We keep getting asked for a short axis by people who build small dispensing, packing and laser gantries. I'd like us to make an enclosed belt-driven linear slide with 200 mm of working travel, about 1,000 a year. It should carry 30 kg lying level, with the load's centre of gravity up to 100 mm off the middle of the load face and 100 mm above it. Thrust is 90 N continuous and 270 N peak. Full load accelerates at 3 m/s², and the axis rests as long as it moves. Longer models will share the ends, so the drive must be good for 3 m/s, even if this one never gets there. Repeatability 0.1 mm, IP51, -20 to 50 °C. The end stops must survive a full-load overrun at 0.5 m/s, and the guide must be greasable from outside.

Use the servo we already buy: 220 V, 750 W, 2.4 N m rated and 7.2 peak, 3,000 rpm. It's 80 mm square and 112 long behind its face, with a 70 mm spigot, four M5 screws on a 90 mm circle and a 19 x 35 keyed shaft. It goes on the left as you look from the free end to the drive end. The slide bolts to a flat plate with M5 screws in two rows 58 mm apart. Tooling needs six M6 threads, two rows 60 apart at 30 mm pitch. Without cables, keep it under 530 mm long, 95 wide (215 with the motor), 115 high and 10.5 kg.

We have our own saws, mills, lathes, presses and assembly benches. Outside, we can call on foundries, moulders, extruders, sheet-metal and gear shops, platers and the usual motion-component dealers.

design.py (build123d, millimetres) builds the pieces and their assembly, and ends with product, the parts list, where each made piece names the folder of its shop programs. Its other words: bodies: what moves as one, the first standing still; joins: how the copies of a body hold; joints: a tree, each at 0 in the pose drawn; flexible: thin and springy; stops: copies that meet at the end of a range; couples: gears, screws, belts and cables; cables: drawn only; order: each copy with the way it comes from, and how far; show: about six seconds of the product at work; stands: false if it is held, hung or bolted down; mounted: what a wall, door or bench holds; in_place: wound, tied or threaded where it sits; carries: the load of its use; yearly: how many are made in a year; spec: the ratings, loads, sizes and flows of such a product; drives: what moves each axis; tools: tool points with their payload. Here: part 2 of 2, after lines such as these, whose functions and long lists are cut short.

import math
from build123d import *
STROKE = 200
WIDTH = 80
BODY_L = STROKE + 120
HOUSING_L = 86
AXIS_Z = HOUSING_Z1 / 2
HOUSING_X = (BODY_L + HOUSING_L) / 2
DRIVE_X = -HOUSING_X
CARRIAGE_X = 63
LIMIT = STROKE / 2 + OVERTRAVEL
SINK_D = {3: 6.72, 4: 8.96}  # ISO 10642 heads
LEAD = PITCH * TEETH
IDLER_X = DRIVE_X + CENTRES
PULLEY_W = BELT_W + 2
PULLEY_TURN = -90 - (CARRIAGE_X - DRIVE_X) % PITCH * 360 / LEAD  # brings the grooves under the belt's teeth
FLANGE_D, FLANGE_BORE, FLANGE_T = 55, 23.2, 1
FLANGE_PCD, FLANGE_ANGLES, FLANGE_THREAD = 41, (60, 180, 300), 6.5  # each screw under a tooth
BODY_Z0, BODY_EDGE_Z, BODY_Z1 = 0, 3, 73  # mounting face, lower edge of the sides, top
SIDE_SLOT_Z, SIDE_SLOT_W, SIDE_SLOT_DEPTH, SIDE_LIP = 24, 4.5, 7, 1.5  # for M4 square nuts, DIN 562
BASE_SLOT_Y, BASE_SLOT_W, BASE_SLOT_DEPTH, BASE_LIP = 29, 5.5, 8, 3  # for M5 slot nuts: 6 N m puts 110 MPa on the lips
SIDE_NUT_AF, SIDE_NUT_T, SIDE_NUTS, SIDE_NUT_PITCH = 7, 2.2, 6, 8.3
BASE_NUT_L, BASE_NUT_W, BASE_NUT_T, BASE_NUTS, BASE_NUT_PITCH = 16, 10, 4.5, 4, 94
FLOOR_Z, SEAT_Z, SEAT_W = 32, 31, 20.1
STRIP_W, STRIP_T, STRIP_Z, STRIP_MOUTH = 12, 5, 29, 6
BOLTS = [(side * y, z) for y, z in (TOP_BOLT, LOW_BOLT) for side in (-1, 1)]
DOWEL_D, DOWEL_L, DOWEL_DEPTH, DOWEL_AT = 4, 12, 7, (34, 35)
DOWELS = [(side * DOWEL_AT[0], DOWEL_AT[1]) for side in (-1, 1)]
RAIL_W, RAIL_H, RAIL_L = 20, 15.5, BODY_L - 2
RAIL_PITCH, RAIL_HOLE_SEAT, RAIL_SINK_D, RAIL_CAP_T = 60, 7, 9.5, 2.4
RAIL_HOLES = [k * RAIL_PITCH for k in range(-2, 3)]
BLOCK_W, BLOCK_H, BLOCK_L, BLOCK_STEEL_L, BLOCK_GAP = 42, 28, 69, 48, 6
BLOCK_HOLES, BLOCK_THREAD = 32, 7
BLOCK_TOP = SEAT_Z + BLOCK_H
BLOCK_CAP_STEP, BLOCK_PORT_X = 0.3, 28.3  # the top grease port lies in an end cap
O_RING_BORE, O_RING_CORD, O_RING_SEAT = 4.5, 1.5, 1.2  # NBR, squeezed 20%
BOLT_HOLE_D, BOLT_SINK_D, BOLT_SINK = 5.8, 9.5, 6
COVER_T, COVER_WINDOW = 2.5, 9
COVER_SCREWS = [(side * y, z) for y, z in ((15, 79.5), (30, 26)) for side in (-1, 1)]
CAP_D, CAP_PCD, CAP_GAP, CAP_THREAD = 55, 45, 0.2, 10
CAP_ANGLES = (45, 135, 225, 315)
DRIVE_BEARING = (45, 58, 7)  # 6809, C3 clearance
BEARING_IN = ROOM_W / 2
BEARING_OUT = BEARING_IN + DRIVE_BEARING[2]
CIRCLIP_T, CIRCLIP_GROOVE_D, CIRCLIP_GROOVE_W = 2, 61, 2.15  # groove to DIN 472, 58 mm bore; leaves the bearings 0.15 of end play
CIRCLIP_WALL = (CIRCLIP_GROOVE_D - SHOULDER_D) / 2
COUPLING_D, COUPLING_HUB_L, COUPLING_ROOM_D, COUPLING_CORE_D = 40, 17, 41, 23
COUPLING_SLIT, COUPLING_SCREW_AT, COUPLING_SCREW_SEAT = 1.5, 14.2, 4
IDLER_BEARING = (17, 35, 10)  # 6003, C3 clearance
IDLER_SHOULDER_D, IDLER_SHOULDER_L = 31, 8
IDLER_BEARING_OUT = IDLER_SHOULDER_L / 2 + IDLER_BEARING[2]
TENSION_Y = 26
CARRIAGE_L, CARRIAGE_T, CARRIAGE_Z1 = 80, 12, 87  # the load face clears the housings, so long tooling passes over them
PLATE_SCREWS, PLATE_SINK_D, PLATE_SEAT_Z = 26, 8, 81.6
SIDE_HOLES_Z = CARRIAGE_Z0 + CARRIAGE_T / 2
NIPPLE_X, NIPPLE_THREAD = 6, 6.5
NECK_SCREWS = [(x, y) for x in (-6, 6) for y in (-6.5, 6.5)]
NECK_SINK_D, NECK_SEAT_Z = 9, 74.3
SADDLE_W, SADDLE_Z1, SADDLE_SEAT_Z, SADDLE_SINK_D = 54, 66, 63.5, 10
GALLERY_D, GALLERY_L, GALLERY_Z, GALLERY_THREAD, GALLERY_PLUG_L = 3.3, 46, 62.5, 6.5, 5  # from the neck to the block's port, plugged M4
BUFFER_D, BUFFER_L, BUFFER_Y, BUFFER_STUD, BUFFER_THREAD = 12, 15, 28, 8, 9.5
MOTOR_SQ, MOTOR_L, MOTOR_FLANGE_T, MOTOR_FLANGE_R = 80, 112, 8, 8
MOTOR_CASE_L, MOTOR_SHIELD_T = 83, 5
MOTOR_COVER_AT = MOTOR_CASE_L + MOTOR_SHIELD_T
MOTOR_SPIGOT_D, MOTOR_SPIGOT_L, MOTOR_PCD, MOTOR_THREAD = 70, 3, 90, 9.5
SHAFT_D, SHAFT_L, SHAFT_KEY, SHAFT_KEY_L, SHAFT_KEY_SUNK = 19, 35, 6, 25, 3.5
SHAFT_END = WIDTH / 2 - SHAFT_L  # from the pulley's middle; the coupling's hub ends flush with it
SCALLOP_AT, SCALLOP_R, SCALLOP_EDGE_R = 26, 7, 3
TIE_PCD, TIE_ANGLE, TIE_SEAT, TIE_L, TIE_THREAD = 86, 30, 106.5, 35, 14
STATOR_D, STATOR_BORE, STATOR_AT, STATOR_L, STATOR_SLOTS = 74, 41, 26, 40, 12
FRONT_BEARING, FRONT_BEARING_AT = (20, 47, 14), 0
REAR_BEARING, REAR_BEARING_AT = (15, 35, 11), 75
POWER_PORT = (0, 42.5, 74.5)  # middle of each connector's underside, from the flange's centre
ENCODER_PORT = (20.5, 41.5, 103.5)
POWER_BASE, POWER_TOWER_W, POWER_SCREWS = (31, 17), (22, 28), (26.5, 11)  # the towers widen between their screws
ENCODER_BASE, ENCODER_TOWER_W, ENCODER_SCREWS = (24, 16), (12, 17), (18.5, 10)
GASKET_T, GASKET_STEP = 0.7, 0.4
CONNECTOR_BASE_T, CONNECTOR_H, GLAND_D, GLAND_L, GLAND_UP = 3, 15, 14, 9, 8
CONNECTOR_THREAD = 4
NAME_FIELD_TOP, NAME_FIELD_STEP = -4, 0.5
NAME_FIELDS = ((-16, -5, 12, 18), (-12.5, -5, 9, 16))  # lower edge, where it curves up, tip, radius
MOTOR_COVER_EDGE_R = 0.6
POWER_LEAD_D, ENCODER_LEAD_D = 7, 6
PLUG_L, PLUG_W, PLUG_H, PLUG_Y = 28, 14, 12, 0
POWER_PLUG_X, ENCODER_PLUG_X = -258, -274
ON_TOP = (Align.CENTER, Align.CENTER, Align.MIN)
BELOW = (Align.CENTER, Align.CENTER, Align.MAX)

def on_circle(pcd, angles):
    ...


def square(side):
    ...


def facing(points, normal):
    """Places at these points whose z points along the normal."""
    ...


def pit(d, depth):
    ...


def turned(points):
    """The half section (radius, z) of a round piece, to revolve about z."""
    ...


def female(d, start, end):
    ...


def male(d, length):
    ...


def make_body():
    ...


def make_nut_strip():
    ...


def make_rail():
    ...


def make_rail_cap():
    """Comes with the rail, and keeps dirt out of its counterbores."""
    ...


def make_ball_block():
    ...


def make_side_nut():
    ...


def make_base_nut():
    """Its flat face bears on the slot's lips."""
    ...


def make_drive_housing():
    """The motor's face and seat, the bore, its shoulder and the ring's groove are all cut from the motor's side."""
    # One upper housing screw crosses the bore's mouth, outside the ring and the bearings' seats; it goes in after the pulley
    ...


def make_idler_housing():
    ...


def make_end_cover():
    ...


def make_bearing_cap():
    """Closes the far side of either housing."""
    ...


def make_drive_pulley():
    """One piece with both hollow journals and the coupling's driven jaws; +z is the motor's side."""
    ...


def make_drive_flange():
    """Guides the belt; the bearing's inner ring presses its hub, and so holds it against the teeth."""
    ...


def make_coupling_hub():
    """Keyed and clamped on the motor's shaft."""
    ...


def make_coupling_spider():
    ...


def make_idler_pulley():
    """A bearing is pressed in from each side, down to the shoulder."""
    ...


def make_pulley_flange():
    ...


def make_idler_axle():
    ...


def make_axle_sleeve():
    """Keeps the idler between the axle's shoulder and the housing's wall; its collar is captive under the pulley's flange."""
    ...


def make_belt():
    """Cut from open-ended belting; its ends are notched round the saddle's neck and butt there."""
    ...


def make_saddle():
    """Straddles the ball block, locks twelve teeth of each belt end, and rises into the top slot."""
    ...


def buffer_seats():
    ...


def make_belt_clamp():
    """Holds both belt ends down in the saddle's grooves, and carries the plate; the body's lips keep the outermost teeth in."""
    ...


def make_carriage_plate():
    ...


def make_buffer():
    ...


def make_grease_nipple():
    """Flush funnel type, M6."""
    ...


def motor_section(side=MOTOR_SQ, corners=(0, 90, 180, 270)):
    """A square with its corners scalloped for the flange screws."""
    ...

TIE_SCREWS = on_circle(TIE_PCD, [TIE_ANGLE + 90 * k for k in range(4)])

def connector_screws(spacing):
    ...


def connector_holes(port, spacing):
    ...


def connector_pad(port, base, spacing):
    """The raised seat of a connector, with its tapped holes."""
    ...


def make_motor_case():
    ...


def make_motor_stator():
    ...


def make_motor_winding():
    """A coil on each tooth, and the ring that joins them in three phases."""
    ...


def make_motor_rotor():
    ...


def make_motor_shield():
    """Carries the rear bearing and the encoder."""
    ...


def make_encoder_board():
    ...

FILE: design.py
def make_motor_cover():
    pad_x = ENCODER_PORT[0] + ENCODER_BASE[0] / 2
    with BuildPart() as cover:
        extrude(Pos(0, 0, MOTOR_COVER_AT) * motor_section(), amount=MOTOR_L - MOTOR_COVER_AT, dir=(0, 0, 1))
        with Locations((pad_x, MOTOR_SQ / 2, MOTOR_COVER_AT)):
            Box(ENCODER_BASE[0], MOTOR_SQ / 2 - SCALLOP_AT, MOTOR_L - MOTOR_COVER_AT, align=(Align.MAX, Align.MAX, Align.MIN))
        connector_pad(ENCODER_PORT, (ENCODER_BASE[0], 2 * (MOTOR_L - ENCODER_PORT[2])), ENCODER_SCREWS)
        with BuildSketch(Plane.XY.offset(TIE_SEAT)):
            for k in range(4):
                with Locations(Rot(0, 0, 90 * k) * Pos(*TIE_SCREWS[0]) * Pos(0.3, 0.3)):
                    with Locations((4.5, 4.5)):
                        RectangleRounded(19, 19, 4.9)
        extrude(amount=MOTOR_L - TIE_SEAT, mode=Mode.SUBTRACT)
        fillet(cover.edges().group_by(Axis.Z)[-1], MOTOR_COVER_EDGE_R)
        with Locations([(x, y, TIE_SEAT) for x, y in TIE_SCREWS]):
            pit(4.3, TIE_SEAT - MOTOR_COVER_AT)
        with Locations((0, 0, MOTOR_L - 3)):
            pit(STATOR_D - 2, MOTOR_L)
        with Locations(facing([ENCODER_PORT], (0, 1, 0))):
            pit(7, 16)
        for level, (low, bend, tip, radius) in enumerate(NAME_FIELDS, 1):  # the name plate's field is sunk in two steps
            with BuildSketch(Plane.XY.offset(MOTOR_L)):
                with BuildLine():
                    Polyline((bend, low), (-MOTOR_SQ / 2, low), (-MOTOR_SQ / 2, NAME_FIELD_TOP), (tip, NAME_FIELD_TOP))
                    RadiusArc((tip, NAME_FIELD_TOP), (bend, low), radius)
                make_face()
            extrude(amount=-level * NAME_FIELD_STEP, mode=Mode.SUBTRACT)
    return cover.part


def make_connector(base, tower_w, screws, lead_d):
    """A low angled plug: it stands on z = 0, and its gland points to +y."""
    with BuildPart() as plug:
        with BuildSketch():
            RectangleRounded(base[0] - 2 * GASKET_STEP, base[1] - 2 * GASKET_STEP, 1.1)
        extrude(amount=GASKET_T)
        with BuildSketch(Plane.XY.offset(GASKET_T)):
            RectangleRounded(*base, 1.5)
        extrude(amount=CONNECTOR_BASE_T - GASKET_T)
        with BuildSketch(Plane.XY.offset(CONNECTOR_BASE_T)):
            RectangleRounded(tower_w[0], base[1], 1.5)
            RectangleRounded(tower_w[1], screws[1] - 4.6, 1.5)
        extrude(amount=CONNECTOR_H - CONNECTOR_BASE_T)
        fillet(plug.edges().group_by(Axis.Z)[-1], 0.9)
        with BuildSketch(Plane.XZ.offset(-base[1] / 2)):
            with Locations((0, GLAND_UP)):
                Circle(GLAND_D / 2)
                with PolarLocations(GLAND_D / 2 + 0.2, 18):
                    Circle(0.7, mode=Mode.SUBTRACT)
        extrude(amount=-GLAND_L)
        with Locations(facing([(0, base[1] / 2 + GLAND_L, GLAND_UP)], (0, 1, 0))):
            pit(lead_d, GLAND_L)
        with Locations([(x, y, CONNECTOR_BASE_T) for x, y in connector_screws(screws)]):
            pit(2.3, CONNECTOR_BASE_T)
    return plug.part


def make_connector_screw():
    """ISO 7045, M2 x 6."""
    with BuildPart() as screw:
        Cylinder(2, 1.6, align=ON_TOP)
        fillet(screw.edges().sort_by(Axis.Z)[-1], 1)
        Cylinder(1, 6, align=BELOW)
        with Locations((0, 0, 1.6)):
            for turn in (0, 90):
                Box(2.2, 0.5, 1, rotation=(0, 0, turn), align=BELOW, mode=Mode.SUBTRACT)
    return screw.part


def make_lead_plug(ways):
    """Latching plug with a keyed shroud; the lead enters at +y."""
    with BuildPart() as plug:
        Box(PLUG_W, PLUG_L, PLUG_H, align=ON_TOP)
        fillet(plug.edges().filter_by(Axis.Y), 1.5)
        with Locations((0, -PLUG_L / 4, PLUG_H)):
            Box(4, PLUG_L / 2, 1.5, align=ON_TOP)
        with BuildSketch(Plane.XZ.offset(PLUG_L / 2)):
            with Locations((0, PLUG_H / 2)):
                with GridLocations(4, 4, ways // 2, 2):
                    Rectangle(3, 3)
        extrude(amount=-8, mode=Mode.SUBTRACT)
    return plug.part


# ---------------------------------------------------------------- standard parts
def socket_sketch(top, across):
    with BuildSketch(Plane.XY.offset(top)) as socket:
        RegularPolygon(across / 2, 6, major_radius=False)
    return socket.sketch


def shank(d, length):
    return [(0, -length), (0.38 * d, -length), (d / 2, 0.12 * d - length)]


def make_cap_screw(d, length):
    """ISO 4762."""
    head, key = {4: (7, 3), 5: (8.5, 4)}[d]
    with BuildPart() as screw:
        revolve(turned([*shank(d, length), (d / 2, 0), (head / 2, 0), (head / 2, 0.9 * d), (0.45 * head, d), (0, d)]), Axis.Z)
        extrude(socket_sketch(d, key), amount=-0.55 * d, mode=Mode.SUBTRACT)
    return screw.part


def make_button_screw(d, length):
    """ISO 7380."""
    head, high, key = 1.9 * d, 0.55 * d, {3: 2, 4: 2.5, 5: 3}[d]
    with BuildPart() as screw:
        with BuildSketch(Plane.XZ):
            with BuildLine():
                Polyline((0.38 * d, high), (0, high), *shank(d, length), (d / 2, 0), (head / 2, 0), (head / 2, 0.15 * high))
                RadiusArc((0.38 * d, high), (head / 2, 0.15 * high), head / 1.5)
            make_face()
        revolve(axis=Axis.Z)
        extrude(socket_sketch(high, key), amount=-0.6 * high, mode=Mode.SUBTRACT)
    return screw.part


def make_flat_screw(d, length):
    """ISO 10642."""
    head, key = SINK_D[d], {3: 2, 4: 2.5}[d]
    with BuildPart() as screw:
        revolve(turned([*shank(d, length), (d / 2, (d - head) / 2), (head / 2, 0), (0, 0)]), Axis.Z)
        extrude(socket_sketch(0, key), amount=-0.44 * d, mode=Mode.SUBTRACT)
    return screw.part


def make_set_screw(d, length):
    """ISO 4026."""
    with BuildPart() as screw:
        revolve(turned([*shank(d, length), (d / 2, 0), (0, 0)]), Axis.Z)
        extrude(socket_sketch(0, d / 2), amount=-0.45 * d, mode=Mode.SUBTRACT)
    return screw.part


def make_dowel():
    with BuildPart() as dowel:
        Cylinder(DOWEL_D / 2, DOWEL_L, align=ON_TOP)
        chamfer(dowel.edges().filter_by(GeomType.CIRCLE), 0.4)
    return dowel.part


def make_key(length, width, height):
    """DIN 6885 A, as wide as its seats: it lies along z and stands on x = 0."""
    with BuildPart() as key:
        with BuildSketch(Plane.YZ):
            SlotOverall(length - 0.1, width, rotation=90)
        extrude(amount=height)
    return key.part


def ball_track(size, play=0, mode=Mode.ADD):
    bore, outside, width = size
    with Locations((0, 0, width / 2)):
        Torus((bore + outside) / 4, 0.15 * (outside - bore) + play, mode=mode)


def make_inner_ring(size):
    bore, outside, width = size
    with BuildPart() as ring:
        Cylinder((bore + 0.32 * (outside - bore)) / 2, width, align=ON_TOP)
        Hole(bore / 2)
        ball_track(size, 0.05, Mode.SUBTRACT)
    return ring.part


def make_outer_ring(size):
    bore, outside, width = size
    with BuildPart() as ring:
        Cylinder(outside / 2, width, align=ON_TOP)
        chamfer(ring.edges().filter_by(GeomType.CIRCLE), 0.3)
        Hole((bore + 0.32 * (outside - bore)) / 2 + 0.05)
        ball_track(size)
        with Locations(*facing([(0, 0, width)], (0, 0, 1)), *facing([(0, 0, 0)], (0, 0, -1))):
            pit(outside - 0.25 * (outside - bore), 0.2)
    return ring.part


def make_circlip():
    """A spiral ring: it has no lugs, so it touches the outer ring only."""
    with BuildPart() as clip:
        with BuildSketch():
            Circle(CIRCLIP_GROOVE_D / 2)
            Circle(CIRCLIP_GROOVE_D / 2 - CIRCLIP_WALL, mode=Mode.SUBTRACT)
        extrude(amount=CIRCLIP_T)
        with Locations((CIRCLIP_GROOVE_D / 2, 0, CIRCLIP_T)):
            Box(3 * CIRCLIP_WALL, 9, CIRCLIP_T / 2, align=BELOW, mode=Mode.SUBTRACT)
    return clip.part


def make_o_ring():
    with BuildPart() as ring:
        Torus((O_RING_BORE + O_RING_CORD) / 2, O_RING_CORD / 2)
    return ring.part


# ---------------------------------------------------------------- places
def across(x, y=0, turn=0):
    """On a pulley's axis, with the piece's z toward the motor's side."""
    return Pos(x, y, AXIS_Z) * Rot(90, 0, 0) * Rot(0, 0, turn)


FLIP = Rot(180, 0, 0)
SLIDE = Pos(CARRIAGE_X, 0, 0)
MOTOR = across(DRIVE_X, -WIDTH / 2)
ROTOR = across(DRIVE_X, -WIDTH / 2, PULLEY_TURN)
DRIVE, IDLER = [across(x, 0, PULLEY_TURN) for x in (DRIVE_X, IDLER_X)]
DRIVE_FLANGES, IDLER_FLANGES = [[pulley * side * Pos(0, 0, PULLEY_W / 2) for side in (Pos(), FLIP)] for pulley in (DRIVE, IDLER)]
COUPLING_SCREW = DRIVE * Pos(-COUPLING_SCREW_AT, COUPLING_SCREW_SEAT, SHAFT_END + COUPLING_HUB_L / 2) * Rot(-90, 0, 0)
CAPS = [Pos(x, WIDTH / 2, AXIS_Z) * Rot(-90, 0, 0) for x in (DRIVE_X, HOUSING_X)]
END_X = BODY_L / 2 + HOUSING_L
COVERS = [Plane((end * END_X, 0, 0), x_dir=(0, end, 0), z_dir=(end, 0, 0)).location for end in (-1, 1)]
CONNECTORS = [MOTOR * Pos(port) * Rot(-90, 0, 0) for port in (POWER_PORT, ENCODER_PORT)]
SIDE_NUT_PLACES = facing([((SIDE_NUT_PITCH - BODY_L) / 2 + k * SIDE_NUT_PITCH, SIDE_LIP - WIDTH / 2, SIDE_SLOT_Z) for k in range(SIDE_NUTS)], (0, -1, 0))
BASE_NUT_PLACES = [Pos((k - (BASE_NUTS - 1) / 2) * BASE_NUT_PITCH, side * BASE_SLOT_Y, BODY_Z0 + BASE_LIP) * FLIP for side in (-1, 1) for k in range(BASE_NUTS)]

if __name__ == "__main__":
    end_cover, flange, dowel, buffer, nipple = make_end_cover(), make_pulley_flange(), make_dowel(), make_buffer(), make_grease_nipple()
    side_nut, base_nut, rail_cap, bearing_cap, drive_flange = make_side_nut(), make_base_nut(), make_rail_cap(), make_bearing_cap(), make_drive_flange()
    drive_inner, drive_outer = make_inner_ring(DRIVE_BEARING), make_outer_ring(DRIVE_BEARING)
    idler_inner, idler_outer = make_inner_ring(IDLER_BEARING), make_outer_ring(IDLER_BEARING)
    rail_screw, housing_screw, tension_screw, motor_screw, tie_screw = make_cap_screw(5, 14), make_cap_screw(5, 90), make_cap_screw(5, 45), make_cap_screw(5, 16), make_cap_screw(4, TIE_L)
    saddle_screw, plate_screw, flange_screw = make_button_screw(5, 10), make_button_screw(4, 8), make_button_screw(3, 6)
    clamp_screw, cap_screw, cover_screw = make_cap_screw(5, 12), make_flat_screw(4, 10), make_flat_screw(3, 8)
    connector_screw = make_connector_screw()
    assembly = Compound(children=[
        Pos() * make_body(),  # Body-1
        Pos(0, 0, STRIP_Z) * make_nut_strip(),  # Nut strip-1
        *[place * side_nut for place in SIDE_NUT_PLACES],  # Side nut
        *[place * base_nut for place in BASE_NUT_PLACES],  # Base nut
        Pos(0, 0, SEAT_Z) * make_rail(),  # Rail-1
        *[Pos(x, 0, SEAT_Z + RAIL_HOLE_SEAT) * rail_screw for x in RAIL_HOLES],  # Rail screw
        *[Pos(x, 0, SEAT_Z + RAIL_H) * rail_cap for x in RAIL_HOLES],  # Rail cap
        SLIDE * Pos(0, 0, SEAT_Z) * make_ball_block(),  # Ball block-1
        SLIDE * Pos(BLOCK_PORT_X, 0, BLOCK_TOP - O_RING_SEAT + O_RING_CORD / 2) * make_o_ring(),  # Port O-ring-1
        SLIDE * make_saddle(),  # Saddle-1
        SLIDE * Pos(GALLERY_L, 0, GALLERY_Z) * Rot(0, 90, 0) * make_set_screw(4, GALLERY_PLUG_L),  # Gallery plug-1
        *[SLIDE * Pos(x, y, SADDLE_SEAT_Z) * saddle_screw for x, y in square(BLOCK_HOLES)],  # Saddle screw
        *[SLIDE * place * buffer for place in buffer_seats()],  # Buffer
        SLIDE * make_belt_clamp(),  # Belt clamp-1
        *[SLIDE * Pos(x, y, NECK_SEAT_Z) * clamp_screw for x, y in NECK_SCREWS],  # Clamp screw
        SLIDE * make_carriage_plate(),  # Carriage plate-1
        *[SLIDE * Pos(x, y, PLATE_SEAT_Z) * plate_screw for x, y in square(PLATE_SCREWS)],  # Plate screw
        *[SLIDE * Pos(NIPPLE_X, side * WIDTH / 2, SIDE_HOLES_Z) * Rot(-90 * side, 0, 0) * nipple for side in (-1, 1)],  # Grease nipple
        Pos(0, 0, AXIS_Z) * make_belt(),  # Belt-1
        Pos(DRIVE_X, 0, 0) * make_drive_housing(),  # Drive housing-1
        Pos(HOUSING_X, 0, 0) * make_idler_housing(),  # Idler housing-1
        *[Pos(end * BODY_L / 2, y, z) * Rot(0, 90 * end, 0) * Pos(0, 0, -DOWEL_DEPTH + 0.4) * dowel for end in (-1, 1) for y, z in DOWELS],  # Dowel
        *[cover * Pos(y, z, -BOLT_SINK) * housing_screw for cover in COVERS for y, z in BOLTS],  # Housing screw
        *[cover * end_cover for cover in COVERS],  # End cover
        *[cover * Pos(y, z, COVER_T) * cover_screw for cover in COVERS for y, z in COVER_SCREWS],  # Cover screw
        *[cap * bearing_cap for cap in CAPS],  # Bearing cap
        *[cap * Pos(x, y) * cap_screw for cap in CAPS for x, y in on_circle(CAP_PCD, CAP_ANGLES)],  # Cap screw
        DRIVE * make_drive_pulley(),  # Drive pulley-1
        *[place * drive_flange for place in DRIVE_FLANGES],  # Drive flange
        *[DRIVE * Pos(0, 0, z) * drive_inner for z in (BEARING_IN, -BEARING_OUT)],  # Drive bearing inner
        *[DRIVE * Pos(0, 0, z) * drive_outer for z in (BEARING_IN, -BEARING_OUT)],  # Drive bearing outer
        across(DRIVE_X, -BEARING_OUT, -90) * make_circlip(),  # Circlip-1
        DRIVE * make_coupling_hub(),  # Coupling hub-1
        COUPLING_SCREW * make_cap_screw(4, 12),  # Coupling screw-1
        DRIVE * make_coupling_spider(),  # Coupling spider-1
        IDLER * make_idler_pulley(),  # Idler pulley-1
        *[place * flange for place in IDLER_FLANGES],  # Pulley flange
        *[place * Pos(x, y, FLANGE_T) * flange_screw for place in IDLER_FLANGES for x, y in on_circle(FLANGE_PCD, FLANGE_ANGLES)],  # Flange screw
        across(IDLER_X) * make_idler_axle(),  # Idler axle-1
        *[IDLER * Pos(0, 0, z) * idler_inner for z in (IDLER_SHOULDER_L / 2, -IDLER_BEARING_OUT)],  # Idler bearing inner
        *[IDLER * Pos(0, 0, z) * idler_outer for z in (IDLER_SHOULDER_L / 2, -IDLER_BEARING_OUT)],  # Idler bearing outer
        across(IDLER_X, -IDLER_BEARING_OUT) * make_axle_sleeve(),  # Axle sleeve-1
        *[COVERS[1] * Pos(y, AXIS_Z, -BOLT_SINK) * tension_screw for y in (-TENSION_Y, TENSION_Y)],  # Tension screw
        MOTOR * make_motor_case(),  # Motor case-1
        MOTOR * make_motor_stator(),  # Motor stator-1
        MOTOR * make_motor_winding(),  # Motor winding-1
        ROTOR * make_motor_rotor(),  # Motor rotor-1
        ROTOR * Pos(SHAFT_D / 2 - SHAFT_KEY_SUNK, 0, 2 + SHAFT_KEY_L / 2 - SHAFT_L) * make_key(SHAFT_KEY_L, SHAFT_KEY, SHAFT_KEY),  # Motor key-1
        ROTOR * Pos(0, 0, FRONT_BEARING_AT) * make_inner_ring(FRONT_BEARING),  # Motor front bearing inner-1
        MOTOR * Pos(0, 0, FRONT_BEARING_AT) * make_outer_ring(FRONT_BEARING),  # Motor front bearing outer-1
        ROTOR * Pos(0, 0, REAR_BEARING_AT) * make_inner_ring(REAR_BEARING),  # Motor rear bearing inner-1
        MOTOR * Pos(0, 0, REAR_BEARING_AT) * make_outer_ring(REAR_BEARING),  # Motor rear bearing outer-1
        MOTOR * make_motor_shield(),  # Motor shield-1
        MOTOR * make_encoder_board(),  # Encoder board-1
        MOTOR * make_motor_cover(),  # Motor cover-1
        *[MOTOR * Pos(x, y, TIE_SEAT) * tie_screw for x, y in TIE_SCREWS],  # Motor tie screw
        CONNECTORS[0] * make_connector(POWER_BASE, POWER_TOWER_W, POWER_SCREWS, POWER_LEAD_D),  # Power connector-1
        CONNECTORS[1] * make_connector(ENCODER_BASE, ENCODER_TOWER_W, ENCODER_SCREWS, ENCODER_LEAD_D),  # Encoder connector-1
        *[place * Pos(x, y, CONNECTOR_BASE_T) * connector_screw for place, spacing in zip(CONNECTORS, (POWER_SCREWS, ENCODER_SCREWS)) for x, y in connector_screws(spacing)],  # Connector screw
        *[MOTOR * Pos(x, y, MOTOR_FLANGE_T) * motor_screw for x, y in on_circle(MOTOR_PCD, CAP_ANGLES)],  # Motor screw
        Pos(POWER_PLUG_X, PLUG_Y, 0) * Rot(0, 0, 180) * make_lead_plug(4),  # Power plug-1
        Pos(ENCODER_PLUG_X, PLUG_Y, 0) * make_lead_plug(6),  # Encoder plug-1
    ])


# ---------------------------------------------------------------- product
def copies(name, first, last=None):
    return [f"{name}-{k}" for k in (range(first, last + 1) if last else range(1, first + 1))]


def put(names, way, travel):
    return {"put": [names] if isinstance(names, str) else names, "from": list(way), "travel": travel}


def made(folder, material, finish):
    return {"folder": folder, "material": material, "finish": finish}


def motor_part(grams, finish, material):
    return {"bought": SERVO, "grams": grams, "finish": finish, "material": material}


def connector_threads(port, spacing):
    return [female(2, (x, y, z), (x, y - CONNECTOR_THREAD, z)) for x, y, z in connector_holes(port, spacing)]


UP, LEFT, RIGHT, NEAR, FAR = (0, 0, 1), (-1, 0, 0), (1, 0, 0), (0, -1, 0), (0, 1, 0)
SERVO = "AC servo motor 80 frame 220 V 750 W 2.4 Nm 3000 rpm with 17 bit encoder"
BLACK, STEEL = "black anodised", "steel"
MOTOR_FIXED = ["Motor case-1", "Motor stator-1", "Motor winding-1", "Motor front bearing outer-1", "Motor rear bearing outer-1", "Motor shield-1",
               "Encoder board-1", "Motor cover-1", "Power connector-1", "Encoder connector-1"]
MOTOR_TURNING = ["Motor rotor-1", "Motor key-1", "Motor front bearing inner-1", "Motor rear bearing inner-1"]
LEAD_Y = [-WIDTH / 2 - port[2] + base[1] / 2 for port, base in ((POWER_PORT, POWER_BASE), (ENCODER_PORT, ENCODER_BASE))]
LEAD_Z = [AXIS_Z + port[1] + GLAND_UP for port in (POWER_PORT, ENCODER_PORT)]
COUPLING_SCREW_WAY = (COUPLING_SCREW * Pos(0, 0, 1)).position - COUPLING_SCREW.position
COUPLING_THREAD = [(-COUPLING_SCREW_AT, -y, SHAFT_END + COUPLING_HUB_L / 2) for y in (COUPLING_SLIT / 2, COUPLING_D / 4)]

product = {
    "name": "Belt-driven linear slide",
    "yearly": 1000,
    "pieces": {
        "Body": made("body", "aluminium 6063-T6", "aluminium"),
        "Nut strip": made("nut_strip", "mild steel S235", "zinc steel"),
        "Drive housing": made("drive_housing", "aluminium 6061-T6", BLACK),
        "Idler housing": made("idler_housing", "aluminium 6061-T6", BLACK),
        "End cover": made("end_cover", "steel DC01", "black paint"),
        "Bearing cap": made("bearing_cap", "aluminium 6061-T6", BLACK),
        "Drive pulley": made("drive_pulley", "aluminium 6061-T6", "aluminium"),
        "Idler pulley": made("idler_pulley", "aluminium 6061-T6", "aluminium"),
        "Pulley flange": made("pulley_flange", "steel DC01", "zinc steel"),
        "Drive flange": made("drive_flange", "aluminium 6061-T6", "aluminium"),
        "Idler axle": made("idler_axle", "steel C45", "blackened steel"),
        "Axle sleeve": made("axle_sleeve", "aluminium 6061-T6", "aluminium"),
        "Saddle": made("saddle", "steel C45", "blackened steel"),
        "Belt clamp": made("belt_clamp", "steel C45", "blackened steel"),
        "Carriage plate": made("carriage_plate", "aluminium 6061-T6", BLACK),
        "Belt": {"bought": "timing belt HTD 5M, 30 wide, 975 long, polyurethane with steel cords", "material": "TPU", "finish": "black rubber", "grams": 144},
        "Rail": {"bought": "linear guide rail EGR20R, 318 long", "material": "bearing steel 100Cr6", "finish": STEEL, "grams": 662},
        "Rail cap": {"bought": "rail bolt cap C5", "material": "acetal (POM)", "finish": "black plastic"},
        "Ball block": {"bought": "linear guide ball block EGH20CA", "material": "bearing steel 100Cr6", "finish": STEEL, "grams": 240,
                       "threads": [female(5, (x, y, BLOCK_H), (x, y, BLOCK_H - BLOCK_THREAD)) for x, y in square(BLOCK_HOLES)]},
        "Buffer": {"bought": "polyurethane buffer 12 x 15, 90 Shore A, with M4 stud", "material": "TPU", "finish": "black rubber", "grams": 4, "threads": [male(4, BUFFER_STUD)]},
        "Grease nipple": {"bought": "flush funnel grease nipple M6, 9 across flats", "material": "brass C360", "finish": "brass", "grams": 2, "threads": [male(6, 5.5)]},
        "Side nut": {"bought": "square nut DIN 562 M4", "material": "mild steel S235", "finish": "zinc steel", "threads": [female(4, (0, 0, 0), (0, 0, -SIDE_NUT_T))]},
        "Base nut": {"bought": "slide-in slot nut M5, 16 x 10 x 4.5", "material": "mild steel S235", "finish": "zinc steel", "threads": [female(5, (0, 0, 0), (0, 0, -BASE_NUT_T))]},
        "Drive bearing inner": {"bought": "ball bearing 6809-2RS C3 45 x 58 x 7", "material": "bearing steel 100Cr6", "finish": STEEL, "grams": 14},
        "Drive bearing outer": {"bought": "ball bearing 6809-2RS C3 45 x 58 x 7", "material": "bearing steel 100Cr6", "finish": STEEL, "grams": 26},
        "Idler bearing inner": {"bought": "ball bearing 6003-2RS C3 17 x 35 x 10", "material": "bearing steel 100Cr6", "finish": STEEL, "grams": 12},
        "Idler bearing outer": {"bought": "ball bearing 6003-2RS C3 17 x 35 x 10", "material": "bearing steel 100Cr6", "finish": STEEL, "grams": 27},
        "Circlip": {"bought": "internal spiral retaining ring for a DIN 472 groove, 58 mm bore", "material": "spring steel", "finish": "blackened steel", "flexible": True},
        "Coupling hub": {"bought": "jaw coupling clamp hub, 40 across, bore 19 with keyway 6", "material": "aluminium 7075-T6", "finish": "aluminium",
                         "threads": [female(4, *COUPLING_THREAD)]},
        "Coupling spider": {"bought": "jaw coupling spider, 40 across, six lobes, 98 Shore A, 17 Nm", "material": "TPU", "finish": "red plastic"},
        "Coupling screw": {"bought": "ISO4762 M4x12"},
        "Dowel": {"bought": "ISO2338 4x12"},
        "Gallery plug": {"bought": "ISO4026 M4x5"},
        "Port O-ring": {"bought": "ORING 4.5x1.5"},
        "Rail screw": {"bought": "ISO4762 M5x14"},
        "Housing screw": {"bought": "ISO4762 M5x90"},
        "Tension screw": {"bought": "ISO4762 M5x45"},
        "Motor screw": {"bought": "ISO4762 M5x16", "finish": "nickel"},
        "Saddle screw": {"bought": "ISO7380 M5x10"},
        "Plate screw": {"bought": "ISO7380 M4x8", "finish": "blackened steel"},
        "Flange screw": {"bought": "ISO7380 M3x6"},
        "Clamp screw": {"bought": "ISO4762 M5x12"},
        "Cap screw": {"bought": "ISO10642 M4x10"},
        "Cover screw": {"bought": "ISO10642 M3x8"},
        "Motor case": motor_part(500, "black paint", "aluminium A380") | {"threads": [
            *[female(4, (x, y, MOTOR_CASE_L), (x, y, MOTOR_CASE_L - TIE_THREAD)) for x, y in TIE_SCREWS], *connector_threads(POWER_PORT, POWER_SCREWS)]},
        "Motor stator": motor_part(600, "steel", "electrical steel M270-35A"),
        "Motor winding": motor_part(340, "copper", "copper"),
        "Motor rotor": motor_part(610, STEEL, "steel C45"),
        "Motor key": motor_part(7, STEEL, "steel C45"),
        "Motor front bearing inner": motor_part(36, STEEL, "bearing steel 100Cr6"),
        "Motor front bearing outer": motor_part(70, STEEL, "bearing steel 100Cr6"),
        "Motor rear bearing inner": motor_part(15, STEEL, "bearing steel 100Cr6"),
        "Motor rear bearing outer": motor_part(30, STEEL, "bearing steel 100Cr6"),
        "Motor shield": motor_part(100, "black paint", "aluminium A380"),
        "Encoder board": motor_part(8, "#1d6b3a plastic", "FR4"),
        "Motor cover": motor_part(140, "black paint", "aluminium A380") | {"threads": connector_threads(ENCODER_PORT, ENCODER_SCREWS)},
        "Motor tie screw": {"bought": "ISO4762 M4x35", "finish": "nickel"},
        "Power connector": motor_part(15, "black plastic", "PBT-GF30 V0"),
        "Encoder connector": motor_part(10, "black plastic", "PBT-GF30 V0"),

        "Connector screw": {"bought": "ISO7045 M2x6", "finish": "nickel"},
        "Power plug": {"bought": "keyed 4-way motor plug 250 V 15 A", "material": "PA6 V0", "finish": "black plastic", "grams": 8},
        "Encoder plug": {"bought": "keyed 6-way encoder plug", "material": "PA6 V0", "finish": "black plastic", "grams": 8},
    },
    "bodies": {
        "frame": ["Body-1"],
        "carriage": ["Ball block-1", "Port O-ring-1", "Saddle-1", "Gallery plug-1", *copies("Saddle screw", 4), *copies("Buffer", 4), "Belt clamp-1",
                     *copies("Clamp screw", 4), "Carriage plate-1", *copies("Plate screw", 4), *copies("Grease nipple", 2)],
        "drive": ["Drive pulley-1", *copies("Drive flange", 2), *copies("Drive bearing inner", 2), "Coupling spider-1", "Coupling hub-1", "Coupling screw-1", *MOTOR_TURNING],
        "idler": ["Idler pulley-1", *copies("Pulley flange", 2), *copies("Flange screw", 6), *copies("Idler bearing outer", 2)],
    },
    "joins": [
        *[[dowel, "Body-1", "press"] for dowel in copies("Dowel", 4)],
        *[[cap, "Rail-1", "press"] for cap in copies("Rail cap", len(RAIL_HOLES))],
        ["Coupling hub-1", "Motor rotor-1", "clamp"],
        *[[ring, "Drive pulley-1", "press"] for ring in copies("Drive bearing inner", 2)],
        *[[ring, "Idler pulley-1", "press"] for ring in copies("Idler bearing outer", 2)],
        ["Circlip-1", "Drive housing-1", "snap"],
    ],
    "joints": [
        {"name": "slide", "type": "slide", "on": "frame", "moves": "carriage", "at": [CARRIAGE_X, 0, SEAT_Z + RAIL_H], "axis": [1, 0, 0],
         "range": [-LIMIT - CARRIAGE_X, LIMIT - CARRIAGE_X]},
        {"name": "drive pulley", "type": "hinge", "on": "frame", "moves": "drive", "at": [DRIVE_X, 0, AXIS_Z], "axis": [0, 1, 0]},
        {"name": "idler pulley", "type": "hinge", "on": "frame", "moves": "idler", "at": [IDLER_X, 0, AXIS_Z], "axis": [0, 1, 0]},
    ],
    "stops": [
        {"joint": "slide", "at": -LIMIT - CARRIAGE_X, "between": ["Buffer-1", "Drive housing-1"]},
        {"joint": "slide", "at": LIMIT - CARRIAGE_X, "between": ["Buffer-3", "Idler housing-1"]},
    ],
    "couples": [
        {"follows": "drive pulley", "drive": "slide", "ratio": 360 / LEAD, "between": ["Drive pulley-1", "Saddle-1"], "belt": "Belt-1"},
        {"follows": "idler pulley", "drive": "drive pulley", "between": ["Idler pulley-1", "Drive pulley-1"], "belt": "Belt-1"},
    ],
    # 2.4 N m rated and 7.2 N m peak on a pitch radius of 26.26 mm; 3000 mm/s is 1091 rpm.
    # The motor turns the drive pulley; its rating is given at the carriage, after the belt
    "drives": [{"joint": "slide", "by": ["Motor stator-1", "Motor rotor-1"], "rated": 90, "peak": 270, "speed": 3000, "brake": False}],
    "tools": [{"on": "Carriage plate-1", "at": [CARRIAGE_X, 0, CARRIAGE_Z1], "payload_kg": 30}],
    "carries": [{"on": ["Carriage plate-1"], "newtons": 300}],
    # Supply: the servo drive stands in the host's cabinet, on 200 to 240 V AC behind a 10 A breaker.
    # Stop: the drive's stop input brakes at peak torque and then removes it (category 1); without power the drive shorts the coils.
    # Motor rail: 220 V three-phase from the drive, 4 A rated, 12 A peak; U, V, W and earth in the 7 mm lead, 4 x 0.75 mm2, to coils and case.
    # Encoder rail: 5 V, 0.15 A from the drive; supply and one RS-485 pair in the shielded 6 mm lead, to the encoder board.
    # No brake or fan is fitted, and no cable moves. Limit switches are an accessory, for the side nuts and the drive's two limit inputs.
    "cables": [
        {"d": POWER_LEAD_D, "finish": "black rubber", "through": [
            ["frame", [DRIVE_X + POWER_PORT[0], LEAD_Y[0], LEAD_Z[0]], FAR], ["frame", [DRIVE_X + POWER_PORT[0], LEAD_Y[0] + GLAND_L - 2, LEAD_Z[0]], FAR],
            ["frame", [-225, -74, 90], (-1, 0.2, -0.3)], ["frame", [-251, -68, 62], (-0.25, 0, -1)],
            ["frame", [-255, -66, 34], (-0.1, 0.15, -1)], ["frame", [POWER_PLUG_X, -34, PLUG_H / 2], FAR], ["frame", [POWER_PLUG_X, PLUG_Y - PLUG_L / 2, PLUG_H / 2], FAR]]},
        {"d": ENCODER_LEAD_D, "finish": "black rubber", "through": [
            ["frame", [DRIVE_X + ENCODER_PORT[0], LEAD_Y[1], LEAD_Z[1]], FAR], ["frame", [DRIVE_X + ENCODER_PORT[0], LEAD_Y[1] + GLAND_L, LEAD_Z[1]], FAR],
            ["frame", [-192, -88, 92], (-0.45, 1, 0)], ["frame", [-234, -4, 91], (-0.6, 1, 0)], ["frame", [-262, 34, 74], (-0.4, 0.65, -1)],
            ["frame", [-272, 50, 36], (-0.2, 0.1, -1)], ["frame", [ENCODER_PLUG_X, 22, PLUG_H / 2], NEAR], ["frame", [ENCODER_PLUG_X, PLUG_Y + PLUG_L / 2, PLUG_H / 2], NEAR]]},
    ],
    # Screws in turning or travelling parts, the tension screws and the gallery plug go in with removable thread locker.
    # The tension screws are drawn up after the belt is clamped, to 550 N in each run at 20 C: 0.48 mm at the axle. The belt then stays taut from -20 to 50 C.
    "order": [
        {"put": ["Body-1"]},
        put("Nut strip-1", LEFT, BODY_L),
        put(copies("Side nut", SIDE_NUTS), LEFT, 55),
        put(copies("Base nut", 2 * BASE_NUTS), LEFT, BODY_L),
        put("Rail-1", UP, 45),
        put(copies("Rail screw", len(RAIL_HOLES)), UP, 52),
        put(copies("Rail cap", len(RAIL_HOLES)), UP, 32),
        {"group": "slider", "steps": [
            {"put": ["Ball block-1"]},
            put("Port O-ring-1", UP, 5),
            put("Saddle-1", UP, 14),
            put("Gallery plug-1", RIGHT, 33),
            put(copies("Saddle screw", 4), UP, 25),
            put(copies("Buffer", 2), LEFT, 10),
            put(copies("Buffer", 3, 4), RIGHT, 10)]},
        put("@slider", RIGHT, 175),
        put(copies("Dowel", 2), LEFT, 10), put(copies("Dowel", 3, 4), RIGHT, 10),
        {"group": "drive pulley", "steps": [
            {"put": ["Drive pulley-1"]},
            put("Drive flange-1", NEAR, 14), put(["Drive bearing inner-1", "Drive bearing outer-1"], NEAR, 10),
            put("Drive flange-2", FAR, 14), put(["Drive bearing inner-2", "Drive bearing outer-2"], FAR, 10)]},
        {"group": "drive end", "steps": [
            {"put": ["Drive housing-1"]},
            put("@drive pulley", NEAR, 70),
            put("Circlip-1", NEAR, 16),
            put("Bearing cap-1", FAR, 6), put(copies("Cap screw", 4), FAR, 14)]},
        put("@drive end", LEFT, 10),
        put(copies("Housing screw", 4), LEFT, 100),
        {"group": "idler pulley", "steps": [
            {"put": ["Idler pulley-1"]},
            put(["Idler bearing inner-2", "Idler bearing outer-2"], FAR, 14),
            put("Pulley flange-2", FAR, 8), put(copies("Flange screw", 4, 6), FAR, 12),
            put(["Idler bearing inner-1", "Idler bearing outer-1"], NEAR, 14),
            put("Axle sleeve-1", NEAR, 8),
            put("Pulley flange-1", NEAR, 8), put(copies("Flange screw", 3), NEAR, 12)]},
        {"group": "idler end", "steps": [
            {"put": ["Idler housing-1"]},
            put("@idler pulley", RIGHT, 75),
            put("Idler axle-1", FAR, 75),
            put(copies("Tension screw", 2), RIGHT, 55),
            put("Bearing cap-2", FAR, 6), put(copies("Cap screw", 5, 8), FAR, 14)]},
        put("@idler end", RIGHT, 10),
        put(copies("Housing screw", 5, 8), RIGHT, 100),
        {"put": ["Belt-1"], "in_place": "threaded"},
        put("Belt clamp-1", UP, 12), put(copies("Clamp screw", 4), UP, 20),
        put("Carriage plate-1", UP, 10), put(copies("Plate screw", 4), UP, 16),
        put("Grease nipple-1", NEAR, 8), put("Grease nipple-2", FAR, 8),
        {"group": "motor", "steps": [
            {"put": [*MOTOR_FIXED, *MOTOR_TURNING]},  # as its maker delivers it, with the screws of the next two steps
            put(copies("Motor tie screw", 4), NEAR, 45),
            put(copies("Connector screw", 8), UP, 25),
            put("Coupling hub-1", FAR, 20), put("Coupling screw-1", COUPLING_SCREW_WAY, 25),
            put("Coupling spider-1", FAR, 16)]},
        put("@motor", NEAR, 52),  # the spider plugs in between the pulley's jaws
        {"put": ["Motor screw-1"], "path": [[0, -18, 0], [20, 0, 20]]},  # under the encoder's pad: takes a ball-end key
        put(copies("Motor screw", 2, 4), NEAR, 125),
        put("End cover-1", LEFT, 6), put(copies("Cover screw", 4), LEFT, 12),
        put("End cover-2", RIGHT, 6), put(copies("Cover screw", 5, 8), RIGHT, 12),
        put(["Power plug-1", "Encoder plug-1"], UP, 20),
    ],
    "show": [
        {"move": {"slide": -STROKE / 2 - CARRIAGE_X}, "seconds": 1.3},
        {"move": {"slide": STROKE / 2 - CARRIAGE_X}, "seconds": 1.3},
        {"move": {"slide": -CARRIAGE_X}, "seconds": 0.9},
        {"move": {"slide": -STROKE / 2 - CARRIAGE_X}, "seconds": 0.9},
        {"move": {"slide": 0}, "seconds": 1.4},
    ],
    "stands": False,
    "mounted": ["Body-1"],  # the host's screws draw the eight base nuts against its slots; until then all slot nuts slide, captive
    "spec": {"grams": 9700, "volts": 220, "watts": 750, "ip": 51},
}
